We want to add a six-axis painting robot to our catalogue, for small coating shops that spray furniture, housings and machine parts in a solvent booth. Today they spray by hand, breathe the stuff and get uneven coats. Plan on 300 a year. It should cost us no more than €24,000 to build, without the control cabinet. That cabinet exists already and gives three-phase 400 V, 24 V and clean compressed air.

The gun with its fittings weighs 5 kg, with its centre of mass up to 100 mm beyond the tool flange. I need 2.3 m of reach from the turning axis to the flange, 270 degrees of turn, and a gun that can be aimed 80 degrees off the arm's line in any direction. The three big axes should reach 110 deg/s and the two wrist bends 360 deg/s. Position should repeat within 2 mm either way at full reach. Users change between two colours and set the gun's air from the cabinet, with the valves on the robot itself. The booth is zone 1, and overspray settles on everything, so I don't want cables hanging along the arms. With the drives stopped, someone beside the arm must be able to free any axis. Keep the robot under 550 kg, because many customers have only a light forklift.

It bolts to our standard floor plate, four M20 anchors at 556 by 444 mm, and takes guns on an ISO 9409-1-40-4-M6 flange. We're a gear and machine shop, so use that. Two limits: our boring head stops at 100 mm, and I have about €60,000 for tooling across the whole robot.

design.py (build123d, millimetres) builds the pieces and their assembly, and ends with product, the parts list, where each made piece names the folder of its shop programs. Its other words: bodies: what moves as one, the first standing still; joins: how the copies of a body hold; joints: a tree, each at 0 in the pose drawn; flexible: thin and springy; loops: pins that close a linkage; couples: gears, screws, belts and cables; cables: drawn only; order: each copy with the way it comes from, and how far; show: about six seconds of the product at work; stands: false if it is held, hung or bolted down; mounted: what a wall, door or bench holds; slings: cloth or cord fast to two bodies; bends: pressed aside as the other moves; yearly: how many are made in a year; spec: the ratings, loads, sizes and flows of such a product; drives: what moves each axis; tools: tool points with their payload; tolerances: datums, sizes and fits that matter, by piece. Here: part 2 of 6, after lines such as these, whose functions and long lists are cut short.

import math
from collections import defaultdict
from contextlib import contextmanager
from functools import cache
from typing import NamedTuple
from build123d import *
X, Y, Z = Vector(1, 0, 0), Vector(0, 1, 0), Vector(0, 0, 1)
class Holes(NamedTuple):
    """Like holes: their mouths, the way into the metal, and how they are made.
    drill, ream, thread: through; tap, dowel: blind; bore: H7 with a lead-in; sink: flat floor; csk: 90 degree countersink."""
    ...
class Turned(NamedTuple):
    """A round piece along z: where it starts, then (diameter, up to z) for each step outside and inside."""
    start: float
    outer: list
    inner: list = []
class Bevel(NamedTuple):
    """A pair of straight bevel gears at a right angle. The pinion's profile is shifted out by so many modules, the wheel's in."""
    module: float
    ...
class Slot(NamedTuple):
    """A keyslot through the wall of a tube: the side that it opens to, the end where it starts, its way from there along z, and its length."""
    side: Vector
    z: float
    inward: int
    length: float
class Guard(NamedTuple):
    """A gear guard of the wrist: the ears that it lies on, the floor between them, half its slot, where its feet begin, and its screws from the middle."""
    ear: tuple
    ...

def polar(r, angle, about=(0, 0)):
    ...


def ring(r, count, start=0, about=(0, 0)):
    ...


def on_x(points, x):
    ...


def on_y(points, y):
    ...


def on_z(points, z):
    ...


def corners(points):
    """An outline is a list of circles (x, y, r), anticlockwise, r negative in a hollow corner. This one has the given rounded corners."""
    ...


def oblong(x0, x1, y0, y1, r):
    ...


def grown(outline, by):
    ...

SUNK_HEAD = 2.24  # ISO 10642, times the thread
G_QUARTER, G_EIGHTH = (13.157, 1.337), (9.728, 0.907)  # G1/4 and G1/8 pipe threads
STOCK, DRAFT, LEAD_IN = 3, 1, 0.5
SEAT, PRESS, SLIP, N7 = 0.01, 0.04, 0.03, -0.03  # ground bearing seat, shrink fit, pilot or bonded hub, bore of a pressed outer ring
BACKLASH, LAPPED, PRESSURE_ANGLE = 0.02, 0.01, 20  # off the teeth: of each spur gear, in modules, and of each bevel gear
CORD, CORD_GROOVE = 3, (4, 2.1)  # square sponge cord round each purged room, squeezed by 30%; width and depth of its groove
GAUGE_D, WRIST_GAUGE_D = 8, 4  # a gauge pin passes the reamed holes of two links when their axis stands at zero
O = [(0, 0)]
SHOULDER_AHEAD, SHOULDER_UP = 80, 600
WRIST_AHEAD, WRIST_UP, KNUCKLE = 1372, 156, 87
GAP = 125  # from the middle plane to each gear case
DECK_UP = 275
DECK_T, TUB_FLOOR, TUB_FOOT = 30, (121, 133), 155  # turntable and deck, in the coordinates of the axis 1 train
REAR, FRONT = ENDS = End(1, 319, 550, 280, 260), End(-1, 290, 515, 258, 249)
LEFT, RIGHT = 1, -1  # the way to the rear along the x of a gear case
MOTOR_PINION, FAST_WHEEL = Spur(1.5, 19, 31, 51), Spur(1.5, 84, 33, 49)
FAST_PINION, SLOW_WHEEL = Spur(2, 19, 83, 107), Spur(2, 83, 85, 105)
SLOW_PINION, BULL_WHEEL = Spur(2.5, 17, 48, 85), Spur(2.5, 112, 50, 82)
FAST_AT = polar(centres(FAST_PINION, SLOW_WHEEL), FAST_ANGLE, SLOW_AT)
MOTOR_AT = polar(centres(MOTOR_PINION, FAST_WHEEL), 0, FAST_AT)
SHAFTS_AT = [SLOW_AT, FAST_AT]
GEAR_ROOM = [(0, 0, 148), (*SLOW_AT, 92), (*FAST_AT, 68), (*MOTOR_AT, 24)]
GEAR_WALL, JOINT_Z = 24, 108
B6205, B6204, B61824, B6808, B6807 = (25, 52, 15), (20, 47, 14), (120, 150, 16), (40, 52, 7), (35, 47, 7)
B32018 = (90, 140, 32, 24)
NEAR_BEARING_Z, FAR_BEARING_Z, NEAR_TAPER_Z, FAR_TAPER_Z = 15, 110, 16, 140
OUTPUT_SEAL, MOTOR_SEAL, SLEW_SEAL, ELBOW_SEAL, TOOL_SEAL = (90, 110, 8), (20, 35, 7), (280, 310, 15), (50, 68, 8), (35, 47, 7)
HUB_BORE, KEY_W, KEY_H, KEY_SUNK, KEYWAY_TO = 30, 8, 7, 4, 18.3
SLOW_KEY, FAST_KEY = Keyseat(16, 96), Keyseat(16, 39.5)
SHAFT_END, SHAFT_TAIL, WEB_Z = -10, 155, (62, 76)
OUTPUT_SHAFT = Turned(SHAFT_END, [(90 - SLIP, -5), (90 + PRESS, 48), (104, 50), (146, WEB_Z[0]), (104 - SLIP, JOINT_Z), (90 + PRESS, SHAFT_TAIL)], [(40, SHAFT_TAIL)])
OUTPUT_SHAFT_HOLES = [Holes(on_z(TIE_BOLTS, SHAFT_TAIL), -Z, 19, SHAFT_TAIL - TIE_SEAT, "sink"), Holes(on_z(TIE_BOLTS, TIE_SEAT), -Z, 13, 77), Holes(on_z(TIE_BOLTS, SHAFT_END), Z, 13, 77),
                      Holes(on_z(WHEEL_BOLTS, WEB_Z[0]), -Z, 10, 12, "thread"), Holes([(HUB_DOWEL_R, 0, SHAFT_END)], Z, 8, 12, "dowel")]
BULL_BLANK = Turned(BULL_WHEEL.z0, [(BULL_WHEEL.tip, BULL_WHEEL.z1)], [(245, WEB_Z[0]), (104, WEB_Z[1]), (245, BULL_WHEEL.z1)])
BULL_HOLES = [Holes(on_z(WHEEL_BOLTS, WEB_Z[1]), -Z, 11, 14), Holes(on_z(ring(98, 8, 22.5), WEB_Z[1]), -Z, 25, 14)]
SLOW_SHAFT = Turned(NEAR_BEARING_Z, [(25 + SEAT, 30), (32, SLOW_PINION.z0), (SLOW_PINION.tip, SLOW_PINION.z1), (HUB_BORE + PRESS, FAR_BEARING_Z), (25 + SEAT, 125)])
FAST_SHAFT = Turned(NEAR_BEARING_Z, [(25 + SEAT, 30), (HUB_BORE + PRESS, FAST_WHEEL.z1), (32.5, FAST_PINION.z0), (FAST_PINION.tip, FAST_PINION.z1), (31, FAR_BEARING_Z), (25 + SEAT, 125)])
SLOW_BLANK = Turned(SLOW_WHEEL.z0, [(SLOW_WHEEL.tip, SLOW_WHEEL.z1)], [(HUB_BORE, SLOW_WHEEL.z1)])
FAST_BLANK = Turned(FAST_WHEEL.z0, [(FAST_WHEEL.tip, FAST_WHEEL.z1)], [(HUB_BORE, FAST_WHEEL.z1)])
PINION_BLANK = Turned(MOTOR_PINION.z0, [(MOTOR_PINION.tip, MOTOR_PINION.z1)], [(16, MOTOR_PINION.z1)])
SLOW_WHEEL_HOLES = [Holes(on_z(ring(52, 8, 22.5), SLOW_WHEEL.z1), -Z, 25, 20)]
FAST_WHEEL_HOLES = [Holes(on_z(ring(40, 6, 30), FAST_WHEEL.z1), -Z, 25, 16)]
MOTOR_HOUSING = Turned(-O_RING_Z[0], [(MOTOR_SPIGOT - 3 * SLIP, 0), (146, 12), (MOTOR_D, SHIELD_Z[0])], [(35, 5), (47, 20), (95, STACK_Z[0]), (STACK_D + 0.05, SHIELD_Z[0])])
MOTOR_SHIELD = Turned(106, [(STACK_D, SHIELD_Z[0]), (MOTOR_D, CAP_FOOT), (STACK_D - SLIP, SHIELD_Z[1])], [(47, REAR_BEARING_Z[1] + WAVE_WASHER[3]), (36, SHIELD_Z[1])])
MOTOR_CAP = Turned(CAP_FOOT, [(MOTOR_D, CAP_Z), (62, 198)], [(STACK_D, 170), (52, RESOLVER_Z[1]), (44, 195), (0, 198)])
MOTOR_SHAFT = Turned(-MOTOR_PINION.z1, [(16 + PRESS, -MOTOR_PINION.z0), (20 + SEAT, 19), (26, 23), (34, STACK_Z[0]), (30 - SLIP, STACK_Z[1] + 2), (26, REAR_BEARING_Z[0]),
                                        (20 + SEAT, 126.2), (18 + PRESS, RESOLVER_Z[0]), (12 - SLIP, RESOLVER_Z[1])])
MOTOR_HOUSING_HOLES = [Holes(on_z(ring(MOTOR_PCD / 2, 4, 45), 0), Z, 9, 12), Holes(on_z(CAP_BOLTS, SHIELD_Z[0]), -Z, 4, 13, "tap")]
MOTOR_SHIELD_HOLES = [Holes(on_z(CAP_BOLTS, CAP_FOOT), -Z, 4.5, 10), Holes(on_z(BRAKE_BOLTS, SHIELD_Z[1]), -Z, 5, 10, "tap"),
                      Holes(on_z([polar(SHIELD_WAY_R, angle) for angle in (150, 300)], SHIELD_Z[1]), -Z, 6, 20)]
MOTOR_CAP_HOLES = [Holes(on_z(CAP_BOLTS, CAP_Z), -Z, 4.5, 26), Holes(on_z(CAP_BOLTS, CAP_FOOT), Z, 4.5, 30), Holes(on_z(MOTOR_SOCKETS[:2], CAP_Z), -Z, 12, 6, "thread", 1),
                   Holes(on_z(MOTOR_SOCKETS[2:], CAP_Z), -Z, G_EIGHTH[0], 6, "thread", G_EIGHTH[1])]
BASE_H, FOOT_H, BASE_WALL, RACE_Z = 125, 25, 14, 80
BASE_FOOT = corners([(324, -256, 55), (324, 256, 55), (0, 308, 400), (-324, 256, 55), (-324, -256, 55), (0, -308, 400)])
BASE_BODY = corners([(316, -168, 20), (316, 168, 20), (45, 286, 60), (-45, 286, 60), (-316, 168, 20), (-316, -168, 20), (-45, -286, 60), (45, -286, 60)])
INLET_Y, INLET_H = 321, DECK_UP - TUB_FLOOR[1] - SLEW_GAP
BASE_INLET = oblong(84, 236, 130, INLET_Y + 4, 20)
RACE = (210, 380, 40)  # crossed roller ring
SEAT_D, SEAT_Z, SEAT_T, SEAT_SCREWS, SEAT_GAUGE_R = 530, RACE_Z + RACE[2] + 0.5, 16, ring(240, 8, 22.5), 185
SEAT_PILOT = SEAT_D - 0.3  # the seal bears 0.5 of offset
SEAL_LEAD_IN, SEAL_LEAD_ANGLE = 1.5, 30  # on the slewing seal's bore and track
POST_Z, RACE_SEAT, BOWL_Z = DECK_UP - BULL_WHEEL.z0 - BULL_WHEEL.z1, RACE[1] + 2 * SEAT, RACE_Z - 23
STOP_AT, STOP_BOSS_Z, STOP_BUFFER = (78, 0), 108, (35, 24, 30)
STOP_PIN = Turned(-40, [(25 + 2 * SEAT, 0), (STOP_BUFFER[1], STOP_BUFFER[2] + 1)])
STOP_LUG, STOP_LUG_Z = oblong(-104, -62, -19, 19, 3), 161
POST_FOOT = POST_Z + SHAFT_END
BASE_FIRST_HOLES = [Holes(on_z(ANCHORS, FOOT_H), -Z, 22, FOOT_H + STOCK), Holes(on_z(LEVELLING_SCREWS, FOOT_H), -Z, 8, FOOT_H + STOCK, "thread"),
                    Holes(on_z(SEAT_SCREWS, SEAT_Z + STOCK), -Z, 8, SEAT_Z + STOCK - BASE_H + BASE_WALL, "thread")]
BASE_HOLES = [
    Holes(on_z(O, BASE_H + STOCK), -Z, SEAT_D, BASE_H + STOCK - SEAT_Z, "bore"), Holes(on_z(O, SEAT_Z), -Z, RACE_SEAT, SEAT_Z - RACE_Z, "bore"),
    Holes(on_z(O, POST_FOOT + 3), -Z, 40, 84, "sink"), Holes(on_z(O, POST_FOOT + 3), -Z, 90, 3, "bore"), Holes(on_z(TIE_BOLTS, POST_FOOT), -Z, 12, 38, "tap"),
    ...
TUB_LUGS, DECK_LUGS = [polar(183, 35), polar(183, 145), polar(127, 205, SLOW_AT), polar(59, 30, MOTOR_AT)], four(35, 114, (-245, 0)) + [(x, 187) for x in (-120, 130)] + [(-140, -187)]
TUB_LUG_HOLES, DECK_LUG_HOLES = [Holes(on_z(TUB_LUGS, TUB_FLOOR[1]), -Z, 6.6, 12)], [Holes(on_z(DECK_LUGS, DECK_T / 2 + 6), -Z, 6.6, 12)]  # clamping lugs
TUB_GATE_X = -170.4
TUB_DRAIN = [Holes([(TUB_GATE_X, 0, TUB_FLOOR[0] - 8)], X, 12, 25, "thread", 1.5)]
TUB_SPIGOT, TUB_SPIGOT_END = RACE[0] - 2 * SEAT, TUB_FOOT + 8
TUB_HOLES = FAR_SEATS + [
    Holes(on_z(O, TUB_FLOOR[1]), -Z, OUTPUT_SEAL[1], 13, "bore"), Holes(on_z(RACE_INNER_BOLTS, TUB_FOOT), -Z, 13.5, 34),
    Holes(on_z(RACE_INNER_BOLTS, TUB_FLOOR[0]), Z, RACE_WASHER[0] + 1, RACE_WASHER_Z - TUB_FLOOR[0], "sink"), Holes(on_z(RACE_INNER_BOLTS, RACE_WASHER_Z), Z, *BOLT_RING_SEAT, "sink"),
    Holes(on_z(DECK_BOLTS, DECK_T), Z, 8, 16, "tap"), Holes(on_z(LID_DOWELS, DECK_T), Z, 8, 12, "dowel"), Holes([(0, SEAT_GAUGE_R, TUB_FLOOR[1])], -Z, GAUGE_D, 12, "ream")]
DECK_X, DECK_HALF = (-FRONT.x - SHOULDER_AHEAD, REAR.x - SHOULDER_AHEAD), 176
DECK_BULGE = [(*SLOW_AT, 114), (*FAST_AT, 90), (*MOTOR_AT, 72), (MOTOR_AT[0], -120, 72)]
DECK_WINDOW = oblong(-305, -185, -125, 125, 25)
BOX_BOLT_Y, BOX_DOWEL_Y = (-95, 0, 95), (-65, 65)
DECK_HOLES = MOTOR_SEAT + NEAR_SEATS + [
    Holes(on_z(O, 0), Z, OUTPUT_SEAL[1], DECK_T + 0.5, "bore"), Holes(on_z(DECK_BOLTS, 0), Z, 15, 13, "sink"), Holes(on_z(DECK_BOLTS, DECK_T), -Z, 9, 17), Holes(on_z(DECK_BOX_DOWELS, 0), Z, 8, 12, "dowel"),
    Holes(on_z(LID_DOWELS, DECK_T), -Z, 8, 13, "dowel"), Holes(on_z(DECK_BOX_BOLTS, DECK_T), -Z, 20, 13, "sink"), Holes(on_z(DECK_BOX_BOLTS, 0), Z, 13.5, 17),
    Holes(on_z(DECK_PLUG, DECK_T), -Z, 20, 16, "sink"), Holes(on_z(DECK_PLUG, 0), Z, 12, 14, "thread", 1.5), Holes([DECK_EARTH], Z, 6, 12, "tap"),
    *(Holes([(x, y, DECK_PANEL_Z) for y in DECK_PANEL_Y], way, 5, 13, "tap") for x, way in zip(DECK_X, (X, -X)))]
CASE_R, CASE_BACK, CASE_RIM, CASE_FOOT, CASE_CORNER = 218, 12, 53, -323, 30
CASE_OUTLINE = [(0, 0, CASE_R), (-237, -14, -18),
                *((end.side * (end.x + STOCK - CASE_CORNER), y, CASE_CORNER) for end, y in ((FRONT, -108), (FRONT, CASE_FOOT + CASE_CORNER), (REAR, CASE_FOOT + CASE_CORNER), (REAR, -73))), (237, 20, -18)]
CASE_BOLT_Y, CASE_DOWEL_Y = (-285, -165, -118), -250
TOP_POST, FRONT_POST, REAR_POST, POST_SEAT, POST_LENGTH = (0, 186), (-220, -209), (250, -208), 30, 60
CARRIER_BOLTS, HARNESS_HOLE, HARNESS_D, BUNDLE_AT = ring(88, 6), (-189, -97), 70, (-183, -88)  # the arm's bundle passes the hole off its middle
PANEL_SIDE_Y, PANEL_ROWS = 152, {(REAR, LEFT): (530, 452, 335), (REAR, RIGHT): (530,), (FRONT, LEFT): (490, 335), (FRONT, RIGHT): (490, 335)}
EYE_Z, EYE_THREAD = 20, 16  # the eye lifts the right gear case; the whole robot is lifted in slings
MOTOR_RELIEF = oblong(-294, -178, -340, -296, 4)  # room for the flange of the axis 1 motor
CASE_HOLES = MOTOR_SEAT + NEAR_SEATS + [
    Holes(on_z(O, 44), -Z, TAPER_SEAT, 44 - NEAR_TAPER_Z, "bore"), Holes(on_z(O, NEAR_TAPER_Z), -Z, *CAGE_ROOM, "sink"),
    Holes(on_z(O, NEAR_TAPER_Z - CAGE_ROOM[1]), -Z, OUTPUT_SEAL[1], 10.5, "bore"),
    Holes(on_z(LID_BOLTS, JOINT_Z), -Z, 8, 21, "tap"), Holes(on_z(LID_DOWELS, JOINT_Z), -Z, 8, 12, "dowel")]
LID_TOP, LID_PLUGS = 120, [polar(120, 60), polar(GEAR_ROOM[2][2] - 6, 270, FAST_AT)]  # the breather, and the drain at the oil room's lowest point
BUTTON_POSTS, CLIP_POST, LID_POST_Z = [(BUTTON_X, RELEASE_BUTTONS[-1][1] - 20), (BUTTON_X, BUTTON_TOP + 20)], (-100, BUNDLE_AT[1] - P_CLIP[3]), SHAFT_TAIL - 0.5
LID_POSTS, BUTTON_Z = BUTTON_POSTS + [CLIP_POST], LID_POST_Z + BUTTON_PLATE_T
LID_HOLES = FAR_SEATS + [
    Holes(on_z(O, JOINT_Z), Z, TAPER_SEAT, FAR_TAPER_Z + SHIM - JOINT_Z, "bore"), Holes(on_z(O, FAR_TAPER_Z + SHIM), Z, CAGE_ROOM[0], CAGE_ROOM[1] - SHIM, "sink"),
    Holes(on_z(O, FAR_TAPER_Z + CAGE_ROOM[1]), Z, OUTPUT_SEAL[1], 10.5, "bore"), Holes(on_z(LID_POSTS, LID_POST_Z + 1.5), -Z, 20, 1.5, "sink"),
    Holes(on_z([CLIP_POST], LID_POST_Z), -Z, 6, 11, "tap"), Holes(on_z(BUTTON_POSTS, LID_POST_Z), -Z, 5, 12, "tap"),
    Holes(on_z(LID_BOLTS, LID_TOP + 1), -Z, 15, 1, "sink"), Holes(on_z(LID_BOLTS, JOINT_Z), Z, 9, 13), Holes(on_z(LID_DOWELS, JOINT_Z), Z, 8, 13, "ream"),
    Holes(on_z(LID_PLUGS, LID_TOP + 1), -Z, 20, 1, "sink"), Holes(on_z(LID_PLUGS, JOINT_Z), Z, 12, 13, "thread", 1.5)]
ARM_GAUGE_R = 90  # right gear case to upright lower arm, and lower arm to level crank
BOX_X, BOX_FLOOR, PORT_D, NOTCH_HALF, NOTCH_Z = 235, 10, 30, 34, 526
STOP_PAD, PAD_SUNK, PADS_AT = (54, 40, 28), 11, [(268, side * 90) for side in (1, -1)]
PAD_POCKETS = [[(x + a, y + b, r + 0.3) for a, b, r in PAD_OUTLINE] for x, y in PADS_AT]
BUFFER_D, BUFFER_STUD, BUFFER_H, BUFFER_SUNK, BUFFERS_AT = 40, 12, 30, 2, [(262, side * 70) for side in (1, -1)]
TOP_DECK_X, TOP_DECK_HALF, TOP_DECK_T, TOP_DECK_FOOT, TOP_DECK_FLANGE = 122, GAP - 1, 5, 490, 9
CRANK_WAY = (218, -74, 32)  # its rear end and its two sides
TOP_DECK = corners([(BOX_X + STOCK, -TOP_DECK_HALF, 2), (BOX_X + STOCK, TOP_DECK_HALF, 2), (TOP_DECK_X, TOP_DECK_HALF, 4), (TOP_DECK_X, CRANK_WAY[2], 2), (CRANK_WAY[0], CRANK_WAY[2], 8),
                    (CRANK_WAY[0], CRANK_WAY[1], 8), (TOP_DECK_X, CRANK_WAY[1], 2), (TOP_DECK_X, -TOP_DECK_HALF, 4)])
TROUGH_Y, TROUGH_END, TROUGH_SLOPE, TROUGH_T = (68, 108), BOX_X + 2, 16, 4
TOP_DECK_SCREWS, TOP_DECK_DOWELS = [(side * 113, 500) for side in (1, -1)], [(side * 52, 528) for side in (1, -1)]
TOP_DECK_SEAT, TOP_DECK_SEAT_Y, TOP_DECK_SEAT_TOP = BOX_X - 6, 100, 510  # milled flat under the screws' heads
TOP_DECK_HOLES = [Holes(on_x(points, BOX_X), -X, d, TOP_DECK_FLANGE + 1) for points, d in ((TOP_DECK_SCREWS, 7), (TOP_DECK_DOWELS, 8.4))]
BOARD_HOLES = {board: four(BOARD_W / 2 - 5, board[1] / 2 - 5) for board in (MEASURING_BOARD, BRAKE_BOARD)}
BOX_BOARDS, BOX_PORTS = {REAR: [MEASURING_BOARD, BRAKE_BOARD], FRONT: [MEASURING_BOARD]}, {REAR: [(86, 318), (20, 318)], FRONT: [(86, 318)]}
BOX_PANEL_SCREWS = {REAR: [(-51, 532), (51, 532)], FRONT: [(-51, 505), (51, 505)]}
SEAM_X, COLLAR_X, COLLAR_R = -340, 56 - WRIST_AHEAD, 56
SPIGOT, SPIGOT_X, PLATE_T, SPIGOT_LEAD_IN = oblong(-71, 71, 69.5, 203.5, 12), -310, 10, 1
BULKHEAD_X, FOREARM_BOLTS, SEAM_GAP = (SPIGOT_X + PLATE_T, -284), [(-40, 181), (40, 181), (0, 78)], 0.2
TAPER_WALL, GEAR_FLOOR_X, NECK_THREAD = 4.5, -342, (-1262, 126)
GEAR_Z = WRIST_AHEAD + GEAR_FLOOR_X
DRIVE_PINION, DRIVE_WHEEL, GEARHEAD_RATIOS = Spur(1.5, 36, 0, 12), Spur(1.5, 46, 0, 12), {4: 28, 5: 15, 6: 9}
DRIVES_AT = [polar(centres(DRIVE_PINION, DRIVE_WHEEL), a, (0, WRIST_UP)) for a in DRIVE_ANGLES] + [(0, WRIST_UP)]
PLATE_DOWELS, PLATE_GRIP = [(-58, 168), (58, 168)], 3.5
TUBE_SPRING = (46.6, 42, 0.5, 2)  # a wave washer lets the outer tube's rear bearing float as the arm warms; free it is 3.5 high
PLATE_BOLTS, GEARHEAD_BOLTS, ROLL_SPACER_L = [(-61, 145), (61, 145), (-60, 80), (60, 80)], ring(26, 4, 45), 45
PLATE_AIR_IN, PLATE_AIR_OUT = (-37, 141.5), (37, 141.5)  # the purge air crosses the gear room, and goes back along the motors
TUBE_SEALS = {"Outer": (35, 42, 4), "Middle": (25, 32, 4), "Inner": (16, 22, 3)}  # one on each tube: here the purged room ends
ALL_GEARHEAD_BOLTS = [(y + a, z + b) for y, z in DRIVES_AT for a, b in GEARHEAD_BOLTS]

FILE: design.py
MOTOR_PLATE_HOLES = [Holes(on_z(DRIVES_AT, PLATE_T), -Z, 40, PLATE_T + 0.5, "bore"), Holes(on_z(ALL_GEARHEAD_BOLTS, PLATE_T), -Z, 5.5, PLATE_T), Holes(on_z(PLATE_BOLTS, PLATE_T), -Z, 6.6, PLATE_T),
                     Holes(on_z(ALL_GEARHEAD_BOLTS, 0), Z, 9, 5, "sink"), Holes(on_z(PLATE_BOLTS, PLATE_T), -Z, 11, PLATE_T - PLATE_GRIP, "sink"),
                     Holes(on_z(FOREARM_BOLTS, PLATE_T), -Z, 9, PLATE_T), Holes(on_z(PLATE_DOWELS, 0), Z, 8, PLATE_T, "ream"),
                     Holes(on_z([PLATE_AIR_IN], PLATE_T), -Z, G_EIGHTH[0], PLATE_T + 1, "tap", G_EIGHTH[1]), Holes(on_z([PLATE_AIR_OUT], PLATE_T), -Z, 9, PLATE_T)]
ROLL_SPACER = Turned(-3, [(40 - SLIP, 0), (60, ROLL_SPACER_L)], [(30, ROLL_SPACER_L - 4), (40, ROLL_SPACER_L)])
ROLL_SPACER_HOLES = [Holes(on_z(GEARHEAD_BOLTS, ROLL_SPACER_L), -Z, 5.5, ROLL_SPACER_L)]
GEARHEAD_SHAFT, SET_SCREW_Z = 14 - 2 * SEAT, 19
DRIVE_PINION_BLANK = Turned(0, [(DRIVE_PINION.tip, 12), (28, 26)], [(14, 26)])
DRIVE_PINION_HOLES = [Holes([(0, 14, SET_SCREW_Z)], -Y, 5, 8, "thread")]
OUTER_D, MIDDLE_D, INNER_D = 35, 25, 16  # at rated torque the tubes wind axes 4, 5 and 6 up by 0.16, 0.14 and 0.09 degrees
OUTER_WHEEL_BLANK = Turned(-3, [(38.5, 0), (DRIVE_WHEEL.tip, 12)], [(OUTER_D, 12)])
MIDDLE_WHEEL_BLANK = Turned(-1.9, [(32, 0), (DRIVE_WHEEL.tip, 12)], [(MIDDLE_D, 12)])
COUPLING, SMALL_KEYWAY = Turned(0, [(26, 40)], [(INNER_D, 18), (14, 40)]), (5, 9.3)
COUPLING_PIN_Z = 10
COUPLING_HOLES = [Holes([(0, 13, COUPLING_PIN_Z)], -Y, 4, 26, "ream")]
OUTER_WHEEL_Z, MIDDLE_WHEEL_Z, COUPLING_Z = GEAR_Z + 3, GEAR_Z + 17, GEAR_Z + 29.1
TUBE_KEY_W, TUBE_KEY_L, NOSE_L, TUBE_WALL, BUSH_L = 4, 8, 5, 1.5, 20
ROLL_BACK, YAW_SEAT, YAW_HUB, PITCH_SEAT = 18, 25, 33, 36  # from axis 4 to a roll pinion's back, the yaw pinion's seat and back, and the pitch pinion's seat
OUTER_KEYWAY, MIDDLE_KEYWAY = ((TUBE_KEY_W, d / 2 - TUBE_WALL + TUBE_KEY_W + 0.2) for d in (OUTER_D, MIDDLE_D))


def drive_tube(outside, start, end, bearing_seat=()):
    """A tube that is ground outside, and inside at each end."""
    bore, seat = outside - 2 * TUBE_WALL, BUSH_L + 5
    return Turned(start, [*zip((outside - SLIP, outside + SEAT), bearing_seat), (outside - SLIP, end)], [(bore, start + seat), (bore - 0.4, end - seat), (bore, end)])


def end_slots(piece, lengths=(NOSE_L, TUBE_KEY_L), far_side=X):
    return [Slot(X, piece.start, 1, lengths[0]), Slot(far_side, piece.outer[-1][1], -1, lengths[1])]


OUTER_TUBE = drive_tube(OUTER_D, PITCH_SEAT, OUTER_WHEEL_Z + 12, (GEAR_Z - 8, GEAR_Z))
MIDDLE_TUBE, INNER_TUBE = drive_tube(MIDDLE_D, YAW_SEAT, MIDDLE_WHEEL_Z + 12), drive_tube(INNER_D, ROLL_BACK, COUPLING_Z + 17)
OUTER_SLOTS, MIDDLE_SLOTS, INNER_SLOTS = end_slots(OUTER_TUBE, (TUBE_KEY_L, TUBE_KEY_L)), end_slots(MIDDLE_TUBE), end_slots(INNER_TUBE)[:1]
INNER_TUBE_HOLES = [Holes([(0, INNER_D / 2 + 0.1, COUPLING_Z + COUPLING_PIN_Z)], -Y, 4, INNER_D + 0.2, "ream")]
WRIST_BOLTS, FORK_SPIGOT, SPRING_SUNK, TUBE_SEAL_SUNK = ring(38, 4, 45), 62, B6807[2] + TUBE_SPRING[3], 13.5
TAPER_HOLES = [
    Holes([(GEAR_FLOOR_X, 0, WRIST_UP)], -X, 38, 18, "sink"), Holes([(GEAR_FLOOR_X, 0, WRIST_UP)], -X, B6807[1], SPRING_SUNK, "bore"),
    Holes([(GEAR_FLOOR_X - SPRING_SUNK, 0, WRIST_UP)], -X, TUBE_SEALS["Outer"][1], TUBE_SEAL_SUNK - SPRING_SUNK, "bore"), Holes(on_x(PLATE_BOLTS, SPIGOT_X), -X, 6, 15, "tap"),
    Holes([(COLLAR_X, 0, WRIST_UP)], X, FORK_SPIGOT, 12, "bore"), Holes([(COLLAR_X, y, WRIST_UP + z) for y, z in WRIST_BOLTS], X, 5, 14, "tap"),
    Holes(on_x(FOREARM_BOLTS, SPIGOT_X), -X, 8, 27, "tap"), Holes(on_x(PLATE_DOWELS, SPIGOT_X), -X, 8, 12, "dowel"),
    *(Holes(on_y([NECK_THREAD], side * 49), -Y * side, 6, 9, "thread") for side in (1, -1))]

# ---------------------------------------------------------------- wrist
# Three nested pairs of 3 to 4 take the drives round axis 4. Beyond it axis 5 is geared down by 2.5 and axis 6 by 3.3, so tubes and idlers carry little.
# No tooth's root sees more than 205 MPa at the rated torques, or 360 MPa at the peaks.
PITCH_BEVEL, YAW_BEVEL, ROLL_BEVEL = Bevel(2, 24, 32, 8), Bevel(1.5, 24, 32, 8), Bevel(1.25, 15, 20, 4.5)
YAW_STAGE, ROLL_STAGE, TOOL_STAGE = Bevel(2, 12, 30, 10, 0.35), Bevel(1.25, 12, 30, 6, 0.35), Bevel(1.5, 21, 28, 5)
HK1622, HK1210 = (16, 22, 22), (12, 16, 10)  # in the knuckle and in the yaw idler: static 17 and 6.4 kN, against 2.4 and 1.8 kN at the peaks
TOOL_BEARING = (30, 55, 10)  # crossed rollers: static 8.4 kN and 170 N m, against 35 N m at the peak of axis 5
FLOAT, PITCH_SHIM, WASHER_T, ROLL_WASHER_T = 0.05, 0.5, 1, 1.5  # the shim and the thrust washers are picked by thickness, and set the play of each bevel mesh
# Ears and lugs as inner face, outer face, radius.
# All that the sleeve slides on is rounded, and at a full bend 9 to 10 mm stay open between the links for its folds.
KNUCKLE_EAR, FORK_LUG, HEAD_EAR, KNUCKLE_LUG, PRONG_EDGE = (29, 36, 34), (37 + FLOAT, 45, 16), (24, 30, 32), (31 + FLOAT, 38, 16), 4
WRIST_PIN, PIN_BUSH, PITCH_PIN_L, YAW_PIN_L, WRIST_GAUGE_Z = 12, 14, 90, 75, 20
WHEEL_PIN_D, WHEEL_PIN_R, WHEEL_PIN_ANGLE = 5, 15, 45  # it carries the sector's torque to the ear: 120 MPa of shear at the peak
WHEEL_PIN = polar(WHEEL_PIN_R, WHEEL_PIN_ANGLE)
SLEEVE_D, SLEEVE_WALL, CUFF_WALL, LIP_WALL, SLEEVE_NOSE = 100, 2, 4, 3, 12
FORK_FACE, HEAD_FACE, HEAD_D, TOOL_BEARING_Z, CAP_FRONT, TOOL_Z = 48, 24, 78, 27, 45, 58
BEAD_D, BEAD_W, CUFF_SEAT = SLEEVE_D - 2 * SLEEVE_WALL, 2, SLEEVE_D - 2 * CUFF_WALL + 1  # the cuff is stretched on behind a bead
BAND = (100.6, 99.4, 0, 5)  # squeezes the cuff by a fifth
WRIST_FORK = Turned(-FORK_LUG[2], [(BEAD_D, FORK_FACE + BEAD_W), (CUFF_SEAT, FORK_FACE + 8), (FORK_SPIGOT - SLIP, FORK_FACE + 14)], [(48, FORK_FACE + 14)])
WRIST_FORK_HOLES = [Holes(on_z(O, FORK_FACE), Z, B6808[1], B6808[2], "bore"), Holes(on_z(WRIST_BOLTS, FORK_FACE), Z, 5.5, 8), Holes([(FORK_LUG[1], 0, 0)], -X, PIN_BUSH, 2 * FORK_LUG[1], "ream"),
                    Holes([(FORK_LUG[1], 0, WRIST_GAUGE_Z)], -X, WRIST_GAUGE_D, 8, "ream")]
KNUCKLE_YAW_BACK, HEAD_YAW_BACK, HEAD_ROLL_BACK = 26, 36.5, 19.7  # from the nearer pivot to the backs of the knuckle's pinions
YAW_NECK_R = 10
KNUCKLE_WEB, KNUCKLE_BOSS_D, KNUCKLE_BOSS_END = (KNUCKLE_YAW_BACK + WASHER_T, 37), 32, KNUCKLE - HEAD_YAW_BACK - WASHER_T
# Two half shells close each pair of ears to a smooth drum that carries the sleeve. They reach over the bevel wheel's teeth, up to a slot for the pinion's neck.
# Each stands on the floor between the ears, and two set screws in the ears enter its feet.
GUARD_T, GUARD_RELIEF, GUARD_LAP, GUARD_PLAY, GUARD_FOOT, GUARD_EDGE, GUARD_SCREW_L = 3.5, 1, 2, 0.2, 9.5, 2, 12
PITCH_GUARD = Guard(KNUCKLE_EAR, KNUCKLE_WEB[0], B6808[0] / 2 + 0.7, 21, 27.5)
YAW_GUARD = Guard(HEAD_EAR, HEAD_FACE, YAW_NECK_R + 0.7, 15, 26)


def guard_screws(guard, toward, halves=(1, -1)):
    """The threads in both ears; the floor lies toward +z or -z."""
    inner, outer, _ = guard.ear
    return [Holes([(side * outer, half * guard.screw, toward * (guard.floor - GUARD_FOOT / 2)) for half in halves], -X * side, 4, outer - inner, "thread") for side in (1, -1)]


KNUCKLE_PLATE = [(side * (x - math.copysign(PRONG_EDGE, x)), side * (y - math.copysign(PRONG_EDGE, y)), PRONG_EDGE) for side in (1, -1)
                 for x, y in ((KNUCKLE_EAR[1], -KNUCKLE_EAR[2]), KNUCKLE_EAR[1:], (KNUCKLE_LUG[2], KNUCKLE_LUG[1]), (-KNUCKLE_LUG[2], KNUCKLE_LUG[1]))]
KNUCKLE_HOLES = [Holes(on_z(O, -KNUCKLE_WEB[0]), -Z, HK1622[1], KNUCKLE_BOSS_END - KNUCKLE_WEB[0] + 0.5, "bore"), Holes([(-KNUCKLE_EAR[1], 0, 0)], X, WRIST_PIN, 2 * KNUCKLE_EAR[1], "ream"),
                 Holes([(-KNUCKLE_EAR[1], WHEEL_PIN[1], WHEEL_PIN[0])], X, WHEEL_PIN_D, 7, "ream"), Holes([(0, KNUCKLE_LUG[1], -KNUCKLE)], -Y, PIN_BUSH, 2 * KNUCKLE_LUG[1], "ream"),
                 Holes([(KNUCKLE_EAR[1], 0, WRIST_GAUGE_Z)], -X, WRIST_GAUGE_D, 7, "ream"), Holes([(0, -KNUCKLE_LUG[1], WRIST_GAUGE_Z - KNUCKLE)], Y, WRIST_GAUGE_D, 7, "ream"),
                 *guard_screws(PITCH_GUARD, -1)]
SHAFT_BUSH = (10, 12, 10)
KNUCKLE_SHAFT = Turned(ROLL_BACK, [(SHAFT_BUSH[0] - SEAT, KNUCKLE - HEAD_ROLL_BACK)], [(6, KNUCKLE - HEAD_ROLL_BACK)])
KNUCKLE_SLOTS = end_slots(KNUCKLE_SHAFT, (NOSE_L, NOSE_L), Y)
TOOL_BEARING_END, SHOULDER_BORE, BEARING_CAP_T = TOOL_BEARING_Z + TOOL_BEARING[2], TOOL_SEAL[1], 6
HEAD_FRONT = CAP_FRONT - BEARING_CAP_T - 0.3  # the cap closes on the bearing's split outer ring first
BEARING_CAP_SCREWS, SLEEVE_RING_SCREWS, SLEEVE_RING_T = ring(33, 4), ring(33, 4, 45), 4
WRIST_HEAD = Turned(-HEAD_EAR[2], [(86, HEAD_FACE - 1), (HEAD_D, HEAD_FRONT)], [(SHOULDER_BORE, TOOL_BEARING_Z), (TOOL_BEARING[1], HEAD_FRONT)])
WRIST_HEAD_HOLES = [Holes(on_z(BEARING_CAP_SCREWS, HEAD_FRONT), -Z, 4, 8, "tap"), Holes([(HEAD_EAR[1], 0, 0)], -X, WRIST_PIN, 2 * HEAD_EAR[1], "ream"),
                    Holes([(HEAD_EAR[1], WHEEL_PIN[1], -WHEEL_PIN[0])], -X, WHEEL_PIN_D, 6, "ream"), Holes([(-HEAD_EAR[1], 0, -WRIST_GAUGE_Z)], X, WRIST_GAUGE_D, 6, "ream"),
                    *guard_screws(YAW_GUARD, 1)]
BEARING_CAP = Turned(TOOL_BEARING_END, [(TOOL_BEARING[1] - SLIP, CAP_FRONT - BEARING_CAP_T), (HEAD_D, CAP_FRONT)], [(SHOULDER_BORE, CAP_FRONT)])
RING_BACK = CAP_FRONT + 0.8 * LIP_WALL  # the ring's collar lands on the cap when the sleeve's lip is squeezed by a fifth
RING_FRONT = RING_BACK + SLEEVE_RING_T
SLEEVE_RING = Turned(CAP_FRONT, [(56, RING_BACK), (SLEEVE_D - 2 * SLEEVE_NOSE, RING_FRONT)], [(52, RING_FRONT)])
# ISO 9409-1-40-4-M6. One M8 screw clamps the bearing's inner ring between the flange's shoulder and the tool wheel, whose tenon carries the torque.
TOOL_WHEEL_END, TOOL_SCREW_Z, TOOL_TENON = TOOL_BEARING_Z + 3, 41.5, (6, 3)
TOOL_FLANGE = Turned(TOOL_WHEEL_END + 0.3, [(TOOL_BEARING[0] + SEAT, TOOL_BEARING_END), (TOOL_SEAL[0], CAP_FRONT + 1), (50, TOOL_Z)], [(9, TOOL_SCREW_Z), (15, TOOL_Z - 6), (25, TOOL_Z)])
TOOL_FLANGE_HOLES = [Holes(on_z(ring(20, 4, 45), TOOL_Z), -Z, 6, 8, "tap"), Holes(on_z([(20, 0)], TOOL_Z), -Z, 6, 8, "dowel")]


# ================================================================ features
def sketch_of(outline):
    """The face inside an outline: an arc on each circle and a tangent to the next."""
    if len(outline) == 1:
        return Face(Wire.make_circle(outline[0][2], Plane((*outline[0][:2], 0))))
    following = outline[1:] + outline[:1]
    normals = [math.degrees(math.atan2(b[1] - a[1], b[0] - a[0]) - math.acos((a[2] - b[2]) / math.dist(a[:2], b[:2]))) for a, b in zip(outline, following)]
    edges = []
    for a, b, before, after in zip(outline, following, normals[-1:] + normals[:-1], normals):
        sweep = (after - before) % 360 - 360 * (a[2] < 0)
        edges.append(Edge.make_three_point_arc(*(polar(a[2], before + sweep * k / 2, a) for k in range(3))))
        edges.append(Edge.make_line(polar(a[2], after, a), polar(b[2], after, b)))
    return Face(Wire(edges))


SIDE = Plane.XZ  # sketches in x and z; its own z is -y
END = Plane.YZ  # sketches in y and z; its own z is x


def pad(outline, z0, z1, draft=0, on=Plane.XY, mode=Mode.ADD, edge=0):
    """Extrudes an outline from z0 to z1. It narrows by the draft, and its far edge may be rounded."""
    with BuildPart() as prism:
        extrude(sketch_of(outline), abs(z1 - z0), dir=Z, taper=draft)
        if edge:
            fillet(prism.faces().sort_by(Axis.Z)[-1].edges(), edge)
    add(on * Pos(0, 0, z0) * (prism.part if z1 > z0 else prism.part.mirror(Plane.XY)), mode=mode)


def pocket(outline, z0, z1, draft=0, on=Plane.XY, edge=0):
    pad(outline, z0, z1, draft, on, Mode.SUBTRACT, edge)


def band(outline, width, z0, z1, on=Plane.XY, mode=Mode.ADD):
    """A strip along an outline."""
    with BuildPart() as strip:
        pad(grown(outline, width / 2), z0, z1, on=on)
        pocket(grown(outline, -width / 2), z0, z1, on=on)
    add(strip.part, mode=mode)


def cord_groove(outline, face):
    band(outline, CORD_GROOVE[0], -CORD_GROOVE[1], 1, face, Mode.SUBTRACT)


def slab(outline, half, mode=Mode.ADD, edge=0):
    """A side outline, drafted both ways from the parting at y = 0."""
    with BuildPart() as both:
        pad(outline, 0, half, DRAFT, SIDE, edge=edge)
        mirror(about=Plane.XZ)
    add(both.part, mode=mode)


def bosses(points, r, z0, z1, on=Plane.XY, mode=Mode.ADD):
    for x, y in points:
        pad([(x, y, r)], z0, z1, 2 * DRAFT, on, mode)


def block(x0, x1, y0, y1, z0, z1, mode=Mode.ADD):
    with Locations(((x0 + x1) / 2, (y0 + y1) / 2, (z0 + z1) / 2)):
        Box(abs(x1 - x0), abs(y1 - y0), abs(z1 - z0), mode=mode)


def face_off(point, outward):
    """Takes away all that lies beyond a plane."""
    split(bisect_by=Plane(point, z_dir=outward), keep=Keep.BOTTOM)


def facet(points, outward, inset=0):
    """Cuts a flat through three points, set in by a wall."""
    a, b, c = map(Vector, points)
    normal = (b - a).cross(c - a).normalized()
    normal *= math.copysign(1, normal.dot(outward))
    face_off(a - normal * inset, normal)


def spin(points, on=Plane.XY, mode=Mode.ADD):
    """Revolves a section of (radius, z) points."""
    with BuildPart() as body:
        with BuildSketch(Plane.XZ):
            Polygon(*points, align=None)
        revolve(axis=Axis.Z)
    add(on * body.part, mode=mode)


def tube(outside, inside, z0, z1, on=Plane.XY, mode=Mode.ADD):
    spin([(inside / 2, z0), (outside / 2, z0), (outside / 2, z1), (inside / 2, z1)], on, mode)


def section_of(piece, lead_in=LEAD_IN):
    """The (radius, z) section of a turned piece, with a lead-in on every outside corner."""
    def side(steps):
        starts = [piece.start] + [z for _, z in steps]
        return [(d / 2, z) for (d, end), start in zip(steps, starts) for z in (start, end)]

    points = side(piece.outer) + side(piece.inner or [(0, piece.outer[-1][1])])[::-1]
    section = []
    for before, at, after in zip(points[-1:] + points[:-1], points, points[1:] + points[:1]):
        a, b = Vector(before) - Vector(at), Vector(after) - Vector(at)
        size = min(lead_in, math.floor(3 * min(a.length, b.length)) / 10)
        if at[0] and size and b.cross(a).Z > 0:
            section += [tuple(Vector(at) + way.normalized() * size)[:2] for way in (a, b)]
        else:
            section.append(at)
    return section


def hole_section(holes):
    r, depth, point = holes.d / 2, holes.depth, math.tan(math.radians(20))
    if holes.kind == "csk":
        return [(0, 0), (r, 0), (0, r)]
    if holes.kind in ("tap", "dowel"):
        core, end = (r - holes.pitch / 2, depth + 2 * holes.pitch) if holes.kind == "tap" else (r - 0.1, depth + 1)
        return [(0, 0), (r, 0), (r, depth), (core, depth), (core, end), (0, end + core * point)]
    if holes.kind == "bore":
        return [(0, 0), (r + LEAD_IN, 0), (r, LEAD_IN), (r, depth), (0, depth)]
    return [(0, 0), (r, 0), (r, depth), (0, depth)]


def drill(table, mode=Mode.SUBTRACT):
    cutters = []
    for holes in table:
        with BuildPart(mode=Mode.PRIVATE) as cutter:
            spin(hole_section(holes))
        cutters += [Plane(at, z_dir=holes.way) * cutter.part for at in holes.at]
    if cutters:
        add(cutters, mode=mode)


def half_gap(module, teeth, radius, backlash):
    """Half the angle of an involute tooth gap at a radius, in degrees."""
    pitch, alpha = module * teeth / 2, math.radians(PRESSURE_ANGLE)
    at = math.acos(min(1, pitch * math.cos(alpha) / radius))
    return math.degrees((math.pi * module / 2 + backlash) / (2 * pitch) - (math.tan(alpha) - alpha) + (math.tan(at) - at))


def cut_teeth(gear):
    """Spur teeth, with the first one on +x."""
    pitch = gear.module * gear.teeth / 2
    root, over = pitch - 1.25 * gear.module, pitch + 1.05 * gear.module
    low = max(root, pitch * math.cos(math.radians(PRESSURE_ANGLE)))

    def flank(gap, side):
        return [polar(r, 360 * (gap + 0.5) / gear.teeth + side * half_gap(gear.module, gear.teeth, r, gear.backlash)) for r in (root, low, pitch, over)]

    edges = []
    for gap in range(gear.teeth):
        down, up = flank(gap, -1), flank(gap, 1)
        floor = [down[1], down[0], up[0], up[1]] if low > root else [down[0], up[0]]
        edges += [Edge.make_three_point_arc(*down[:0:-1]), *map(Edge.make_line, floor, floor[1:]), Edge.make_three_point_arc(*up[1:]), Edge.make_line(up[3], flank(gap + 1, -1)[3])]
    gaps = Pos(0, 0, gear.z0) * Face(Wire.make_circle(over + 2), [Wire(edges)])
    extrude(gaps, gear.z1 - gear.z0, dir=Z, mode=Mode.SUBTRACT)


def lofted(rows, wall=0, mode=Mode.ADD):
    """A box section along x through rows, crowned above and below for the draft."""
    faces = []
    for x, half, low, high, r_low, r_high in rows:
        crown = half * math.tan(math.radians(1.2 * DRAFT))
        outline = corners([(0, low, 200), (half, low + crown, r_low), (half, high - crown, r_high), (0, high, 200), (-half, high - crown, r_high), (-half, low + crown, r_low)])
        faces.append(END.offset(x) * sketch_of(grown(outline, -wall)))
    loft(faces, ruled=True, mode=mode)


def turned_piece(piece, holes=(), gear=None, keyway=None, key=None, slots=(), lead_in=LEAD_IN):
    """Revolve, then teeth, keyway, slots and holes."""
    with BuildPart() as part:
        with BuildSketch(Plane.XZ):
            Polygon(*section_of(piece, lead_in), align=None)
        revolve(axis=Axis.Z)
        if gear:
            cut_teeth(gear)
        if keyway:
            block(0, keyway[1], -keyway[0] / 2, keyway[0] / 2, piece.start, piece.outer[-1][1], Mode.SUBTRACT)
        if key:
            pocket(key_outline(key), HUB_BORE / 2 - KEY_SUNK, HUB_BORE, on=END)
        for slot in slots:
            pocket(slot_outline(slot), 0, piece.outer[0][0], on=Plane((0, 0, 0), x_dir=Z.cross(slot.side), z_dir=slot.side))
        drill(holes)
    return part.part


def slot_outline(slot):
    return [(0, slot.z + slot.inward * run, TUBE_KEY_W / 2) for run in (-TUBE_KEY_W, slot.length)]


def key_outline(key):
    return [(0, key.z + side * (key.length - KEY_W) / 2, KEY_W / 2) for side in (-1, 1)]


def plate(outline, thickness, holes):
    with BuildPart() as part:
        extrude(sketch_of(outline), thickness, dir=Z)
        drill(holes)
    return part.part


def sunk_holes(points, thread, thickness, top=None):
    mouths = on_z(points, top or thickness)
    return [Holes(mouths, -Z, round(thread * 1.1, 1), thickness), Holes(mouths, -Z, thread * SUNK_HEAD, 0, "csk")]


# ================================================================ base and axis 1
@cache
def base_skin():
    with BuildPart() as part:
        pad(BASE_FOOT, -STOCK, FOOT_H, DRAFT, edge=4)
        pad(BASE_BODY, 0, BASE_H + STOCK, DRAFT, edge=6)
        with BuildPart():
            pad(BASE_INLET, -STOCK, INLET_H, DRAFT, edge=6)
            pocket([(0, 0, SEAT_D / 2 + 8)], INLET_H, BASE_H - 10, DRAFT)
        pocket([(0, 0, SEAT_D / 2 - STOCK)], BASE_H + STOCK, SEAT_Z + STOCK, 2 * DRAFT)
        pocket([(0, 0, RACE[1] / 2 - STOCK)], BASE_H + STOCK, RACE_Z + STOCK, DRAFT)
        pocket([(0, 0, 157)], RACE_Z + STOCK, RACE_Z - 3, 10)
        add(base_post())
    return part.part


def base_post():
    with BuildPart() as part:
        pad([(0, 0, 54)], RACE_Z - 4, POST_FOOT + 3 + STOCK, DRAFT)
        pad([(20, 0, 36), (STOP_AT[0], -8, 22), (STOP_AT[0], 8, 22)], RACE_Z - 4, STOP_BOSS_Z, DRAFT)
    return part.part


@cache
def base_core():
    """The hollow underside, round the bowl of the slewing ring and its four ribs"""
    with BuildPart() as part:
        pad(grown(BASE_BODY, -BASE_WALL), -STOCK, BASE_H - BASE_WALL, DRAFT, edge=3)
        pad(grown(BASE_INLET, -BASE_WALL), -STOCK, BASE_H - BASE_WALL - 1, DRAFT, edge=3)
        pocket([(0, 0, RACE[1] / 2 + BASE_WALL)], BASE_H, BOWL_Z, DRAFT, edge=6)
        for outline in (oblong(-330, 330, -6, 6, 3), oblong(-6, 6, -300, 0, 3), oblong(-11, 11, 0, 300, 3)):
            pocket(outline, BASE_H, RACE_Z - 20, DRAFT)
        pad([(0, 0, 29)], BOWL_Z, BOWL_Z + 13, 45)  # the harness bends into the post here
    return part.part


def make_base():
    with BuildPart() as part:
        add(base_skin())
        add(base_core(), mode=Mode.SUBTRACT)
        face_off((0, 0, 0), -Z)
        drill(BASE_HOLES[:2])
        add(base_post())
        tube(120, 0, POST_FOOT + 3, DECK_UP, mode=Mode.SUBTRACT)
        drill(BASE_FIRST_HOLES + BASE_HOLES[2:])
    return part.part


SEAT_RING_HOLES, SEAT_GAUGE = sunk_holes(SEAT_SCREWS, 8, SEAT_T), [Holes([(0, -SEAT_GAUGE_R, SEAT_T)], -Z, GAUGE_D, 10, "dowel")]
SEAL_RAMP = SEAL_LEAD_IN * math.tan(math.radians(SEAL_LEAD_ANGLE))


def make_seat_ring():
    bore, rim = SLEW_SEAL[1] / 2, SEAT_PILOT / 2
    with BuildPart() as part:
        spin([(bore, 0), (rim, 0), (rim, SEAT_T), (bore + SEAL_RAMP, SEAT_T), (bore, SEAT_T - SEAL_LEAD_IN)])
        drill(SEAT_RING_HOLES + SEAT_GAUGE)
    return part.part


def make_stop_pin():
    return turned_piece(STOP_PIN)


@cache
def turntable_casting():
    with BuildPart() as part:
        pad(grown(GEAR_ROOM, GEAR_WALL), TUB_FLOOR[1], DECK_T - STOCK, DRAFT)
        pocket(grown(GEAR_ROOM, 1.7), DECK_T - STOCK, TUB_FLOOR[0], DRAFT, edge=5)
        bosses(SHAFTS_AT, 36, TUB_FLOOR[0], JOINT_Z)
        pad([(0, 0, SLEW_SEAL[0] / 2 + STOCK)], TUB_FLOOR[1], TUB_SPIGOT_END, DRAFT)
        pocket([(0, 0, 97.5)], TUB_SPIGOT_END, TUB_FLOOR[1], DRAFT)
        pad(STOP_LUG, TUB_FLOOR[1], STOP_LUG_Z, DRAFT)
        bosses(TUB_LUGS + [(0, SEAT_GAUGE_R - 2)], 17, TUB_FLOOR[1], TUB_FLOOR[0])
        bosses(O, OUTPUT_SEAL[1] / 2 - STOCK, TUB_FLOOR[0], TUB_FLOOR[1], mode=Mode.SUBTRACT)
    return part.part


def make_turntable():
    with BuildPart() as part:
        add(turntable_casting())
        face_off((0, 0, DECK_T), -Z)
        track, spigot, beyond = SLEW_SEAL[0] / 2, TUB_SPIGOT / 2, SLEW_SEAL[1] / 2
        spin([(beyond, TUB_FLOOR[1] + 4), (beyond, TUB_SPIGOT_END), (spigot - 2 * LEAD_IN, TUB_SPIGOT_END), (spigot, TUB_SPIGOT_END - 2 * LEAD_IN), (spigot, TUB_FOOT),
              (track - SEAL_RAMP, TUB_FOOT), (track, TUB_FOOT - SEAL_LEAD_IN), (track, TUB_FLOOR[1] + 4)], mode=Mode.SUBTRACT)
        face_off((TUB_GATE_X, 0, 0), -X)
        drill(TUB_HOLES + TUB_LUG_HOLES + TUB_DRAIN)
    return part.part


@cache
def deck_casting():
    with BuildPart() as part:
        pad(oblong(DECK_X[0] - STOCK, DECK_X[1] + STOCK, -DECK_HALF, DECK_HALF, 10), DECK_T / 2, -STOCK, DRAFT)
        pad(DECK_BULGE, DECK_T / 2, -STOCK, DRAFT)
        pocket(DECK_WINDOW, -STOCK, DECK_T / 2, 2 * DRAFT)
        bosses(O, OUTPUT_SEAL[1] / 2 - STOCK, -STOCK, DECK_T / 2, mode=Mode.SUBTRACT)
        bosses(DECK_LUGS, 16, DECK_T / 2, DECK_T / 2 - 6)
        mirror(about=Plane.XY.offset(DECK_T / 2))
    return part.part


def make_deck():
    with BuildPart() as part:
        add(deck_casting())
        block(*DECK_X, -400, 400, 0, DECK_T, Mode.INTERSECT)
        drill(DECK_HOLES + DECK_LUG_HOLES)
    return part.part


# ================================================================ shoulder
def box_posts(end):
    return [(y, board[0] + z) for board in BOX_BOARDS[end] for y, z in BOARD_HOLES[board]]

def box_room(end):
    return oblong(20 - GAP, GAP - 20, DECK_UP + 23, min(NOTCH_Z - 12, end.top - 25), 12)


def box_cord(end):
    return grown(box_room(end), 6)


@cache
def box_casting(end):
    half, foot = GAP + STOCK + 1, DECK_UP - STOCK - 1
    notch = [(NOTCH_HALF + 4, end.top, 6), (NOTCH_HALF - 4, NOTCH_Z, 6), (4 - NOTCH_HALF, NOTCH_Z, 6), (-NOTCH_HALF - 4, end.top, 6)] * (end == REAR)
    with BuildPart() as part:
        pad(corners([(half, foot, 3), (half, end.top, 6), *notch, (-half, end.top, 6), (-half, foot, 3)]), BOX_X, end.x + STOCK, DRAFT, END)
        pocket(box_room(end), end.x + STOCK, BOX_X + BOX_FLOOR, DRAFT, END, edge=3)
        bosses(box_posts(end), 6, BOX_X + BOX_FLOOR, end.posts + 2, END)
    return part.part


def box_holes(end):
    own = {REAR: [Holes(on_x(TOP_DECK_SCREWS, BOX_X), X, 6, 14, "tap"), Holes(on_x(TOP_DECK_DOWELS, BOX_X), X, 8, 12, "dowel")],
           FRONT: [Holes(on_z(BUFFERS_AT, end.top), -Z, BUFFER_D + 8, BUFFER_SUNK, "sink"), Holes(on_z(BUFFERS_AT, end.top - BUFFER_SUNK), -Z, 8, 15, "tap")]}
    return [Holes(on_x(BOX_PANEL_SCREWS[end], end.x), -X, 5, 13, "tap"), Holes(on_x(box_posts(end), end.posts + 2), -X, 14, 2, "sink"), Holes(on_x(box_posts(end), end.posts), -X, 3, 8, "tap"),
            Holes(on_x(BOX_PORTS[end], BOX_X + BOX_FLOOR), -X, PORT_D, BOX_FLOOR + 0.5, "sink"), Holes([(end.bolts, y, DECK_UP) for y in BOX_BOLT_Y], Z, 12, 25, "thread"),
            *own[end], Holes([(end.bolts, y, DECK_UP) for y in BOX_DOWEL_Y], Z, 8, 12, "dowel"),
            *(Holes([(end.bolts, side * GAP, SHOULDER_UP + y) for y in CASE_BOLT_Y], -Y * side, 10, 22, "thread") for side in (1, -1)),
            *(Holes([(end.bolts, side * GAP, SHOULDER_UP + CASE_DOWEL_Y)], -Y * side, 8, 12, "dowel") for side in (1, -1))]


def end_box(end):
    with BuildPart() as part:
        add(box_casting(end))
        block(0, end.x, -GAP, GAP, DECK_UP, SHOULDER_UP, Mode.INTERSECT)
        cord_groove(box_cord(end), END.offset(end.x))
        for outline in PAD_POCKETS * (end == REAR):
            pocket(outline, end.top, end.top - PAD_SUNK)
        drill(box_holes(end))
    return part.part


def make_rear_box():
    return end_box(REAR)


def make_front_box():
    return end_box(FRONT)


def trough(side, wall=0):
    """The room for one cheek of the arm, or with a wall the metal round it. Its floor rises to the rear box's edge."""
    near, far = sorted(side * y for y in TROUGH_Y)
    with BuildPart() as part:
        pad(grown(oblong(TOP_DECK_X - 20, TROUGH_END, near, far, 5), wall), REAR.top, TOP_DECK_FOOT, 2 * DRAFT)
        face_off((BOX_X, 0, REAR.top - 1 - wall), (math.tan(math.radians(TROUGH_SLOPE)), 0, -1))
    return part.part


@cache
def top_deck_skin():
    with BuildPart() as part:
        block(0, REAR.x, -GAP, GAP, REAR.top - TOP_DECK_T, REAR.top)
        add([trough(side, TROUGH_T) for side in (1, -1)])
        pad(oblong(BOX_X - TOP_DECK_FLANGE, REAR.x, -GAP - 20, GAP + 20, 3), REAR.top, TOP_DECK_FOOT, DRAFT)
        pad(oblong(0, REAR.x, 0, CRANK_WAY[2] + TOP_DECK_T + 2, 3), REAR.top, TOP_DECK_FOOT + 10, DRAFT)  # a skirt between crank and harness
        pad(oblong(0, REAR.x, -NOTCH_HALF - 9, NOTCH_HALF + 9, 3), REAR.top, NOTCH_Z - TOP_DECK_T, DRAFT)
        pad(TOP_DECK, REAR.top, TOP_DECK_FOOT, DRAFT, mode=Mode.INTERSECT)
    return part.part


@cache
def top_deck_cores():
    """Both troughs, and the notch that goes on from the rear box's."""
    with BuildPart() as notch:
        pad(oblong(TOP_DECK_X - 20, BOX_X + 25, -NOTCH_HALF - 4, NOTCH_HALF + 4, 14), REAR.top, NOTCH_Z, math.degrees(math.atan2(8, REAR.top - NOTCH_Z)), edge=6)
    return [trough(1), trough(-1), notch.part]


def make_top_deck():
    with BuildPart() as part:
        add(top_deck_skin())
        add(top_deck_cores(), mode=Mode.SUBTRACT)
        face_off((BOX_X, 0, 0), X)
        for side in (1, -1):
            pocket([(TOP_DECK_SEAT - 6, side * y, 6) for y in (TOP_DECK_SEAT_Y, GAP + 8)], TOP_DECK_FOOT, TOP_DECK_SEAT_TOP)
        drill(TOP_DECK_HOLES)
    return part.part


def case_outline(hand):
    return [(hand * x, y, r) for x, y, r in CASE_OUTLINE[::hand]]


def case_points(hand, rows):
    return [(hand * end.side * end.bolts, y) for end in ENDS for y in rows]


def cover_posts(hand):
    """The axis 1 motor takes the place of the right rear post."""
    return [(hand * x, y) for x, y in [TOP_POST, FRONT_POST] + [REAR_POST] * (hand == LEFT)]


@cache
def gear_case_casting(hand):
    with BuildPart() as part:
        pad(case_outline(hand), -STOCK, CASE_RIM, DRAFT)
        pocket(grown(case_outline(hand), -19), CASE_RIM, CASE_BACK, DRAFT, edge=4)
        if hand == RIGHT:
            pocket(MOTOR_RELIEF, CASE_RIM, 26, DRAFT)
        with BuildPart():
            pad(grown(GEAR_ROOM, GEAR_WALL), 0, JOINT_Z + STOCK, DRAFT)
            pocket(grown(GEAR_ROOM, 1.8), JOINT_Z + STOCK, CASE_BACK, DRAFT, edge=5)
        bosses(O, 100, 0, 25)
        bosses([MOTOR_AT], 80, 0, 26)
        bosses(O, 84, 0, 44)
        bosses(SHAFTS_AT, 37, 0, 30)
        bosses([(FAST_AT[0] + side * 58, CASE_FOOT + 22) for side in (1, -1)], 11, 0, CASE_RIM - 1)  # no thin wedges of sand between gear room and rim
        bosses(cover_posts(hand), 15, 0, POST_SEAT + 1)
        bosses(case_points(hand, CASE_BOLT_Y), 14, 0, 16)
        bosses(O, OUTPUT_SEAL[1] / 2 - STOCK, 44, -STOCK, mode=Mode.SUBTRACT)
        bosses(O, B32018[1] / 2 - STOCK, 44, NEAR_TAPER_Z + STOCK, mode=Mode.SUBTRACT)
    return part.part


def case_holes(hand):
    bolts, posts = case_points(hand, CASE_BOLT_Y), cover_posts(hand)
    holes = [Holes(on_z(bolts, 16), -Z, 20, 1, "sink"), Holes(on_z(bolts, 0), Z, 11, 16), Holes(on_z(case_points(hand, [CASE_DOWEL_Y]), 0), Z, 8, CASE_BACK + 1, "ream"),
             Holes(on_z(posts, POST_SEAT + 1), -Z, 18, 1, "sink"), Holes(on_z(posts, POST_SEAT), -Z, 8, 17, "tap"),
             *(Holes([(hand * end.side * end.x, z - SHOULDER_UP, PANEL_SIDE_Y - GAP) for z in PANEL_ROWS[end, hand]], -X * hand * end.side, 5, 18, "thread") for end in ENDS)]
    if hand == LEFT:
        return CASE_HOLES + holes + [Holes(on_z(CARRIER_BOLTS, 0), Z, 8, 16, "tap")]
    return CASE_HOLES + holes + [Holes(on_z([HARNESS_HOLE], 0), Z, HARNESS_D, CASE_BACK + 1, "sink"), Holes([(0, CASE_R, EYE_Z)], -Y, 24, 2, "sink"), Holes([(0, CASE_R - 2, EYE_Z)], -Y, 12, EYE_THREAD + 3, "tap"),
                                 Holes([(-ARM_GAUGE_R, 0, 0)], Z, GAUGE_D, 12, "dowel")]


def gear_case(hand):
    with BuildPart() as part:
        add(gear_case_casting(hand))
        block(-hand * FRONT.x, hand * REAR.x, -400, 400, 0, JOINT_Z, Mode.INTERSECT)
        drill(case_holes(hand))
    return part.part


def make_left_gear_case():
    return gear_case(LEFT)


def make_right_gear_case():
    return gear_case(RIGHT)


@cache
def gear_lid_casting():
    with BuildPart() as part:
        pad(grown(GEAR_ROOM, GEAR_WALL - 2), JOINT_Z - STOCK, LID_TOP + 1, DRAFT)
        pad([(0, 0, 88)], LID_TOP, SHAFT_TAIL + 1, 8, edge=4)
        bosses(SHAFTS_AT, 36, LID_TOP, 135)
        bosses(LID_POSTS, 9, LID_TOP, LID_POST_Z + 1.5)
        bosses(O, OUTPUT_SEAL[1] / 2 - STOCK, SHAFT_TAIL + 1, JOINT_Z - STOCK, mode=Mode.SUBTRACT)
    return part.part


def make_gear_lid():
    with BuildPart() as part:
        add(gear_lid_casting())
        face_off((0, 0, JOINT_Z), -Z)
        drill(LID_HOLES)
    return part.part


def make_output_shaft():
    return turned_piece(OUTPUT_SHAFT, OUTPUT_SHAFT_HOLES)


def make_bull_wheel():
    return turned_piece(BULL_BLANK, BULL_HOLES, BULL_WHEEL)


def make_slow_pinion_shaft():
    return turned_piece(SLOW_SHAFT, gear=SLOW_PINION, key=SLOW_KEY)


def make_fast_pinion_shaft():
    return turned_piece(FAST_SHAFT, gear=FAST_PINION, key=FAST_KEY)


def make_slow_wheel():
    return turned_piece(SLOW_BLANK, SLOW_WHEEL_HOLES, SLOW_WHEEL, (KEY_W, KEYWAY_TO))


def make_fast_wheel():
    return turned_piece(FAST_BLANK, FAST_WHEEL_HOLES, FAST_WHEEL, (KEY_W, KEYWAY_TO))


def make_motor_pinion():
    return turned_piece(PINION_BLANK, gear=MOTOR_PINION)


def make_motor_housing():
    return turned_piece(MOTOR_HOUSING, MOTOR_HOUSING_HOLES)


def make_motor_shield():
    return turned_piece(MOTOR_SHIELD, MOTOR_SHIELD_HOLES)


def make_motor_cap():
    return turned_piece(MOTOR_CAP, MOTOR_CAP_HOLES)


def make_motor_shaft():
    return turned_piece(MOTOR_SHAFT)
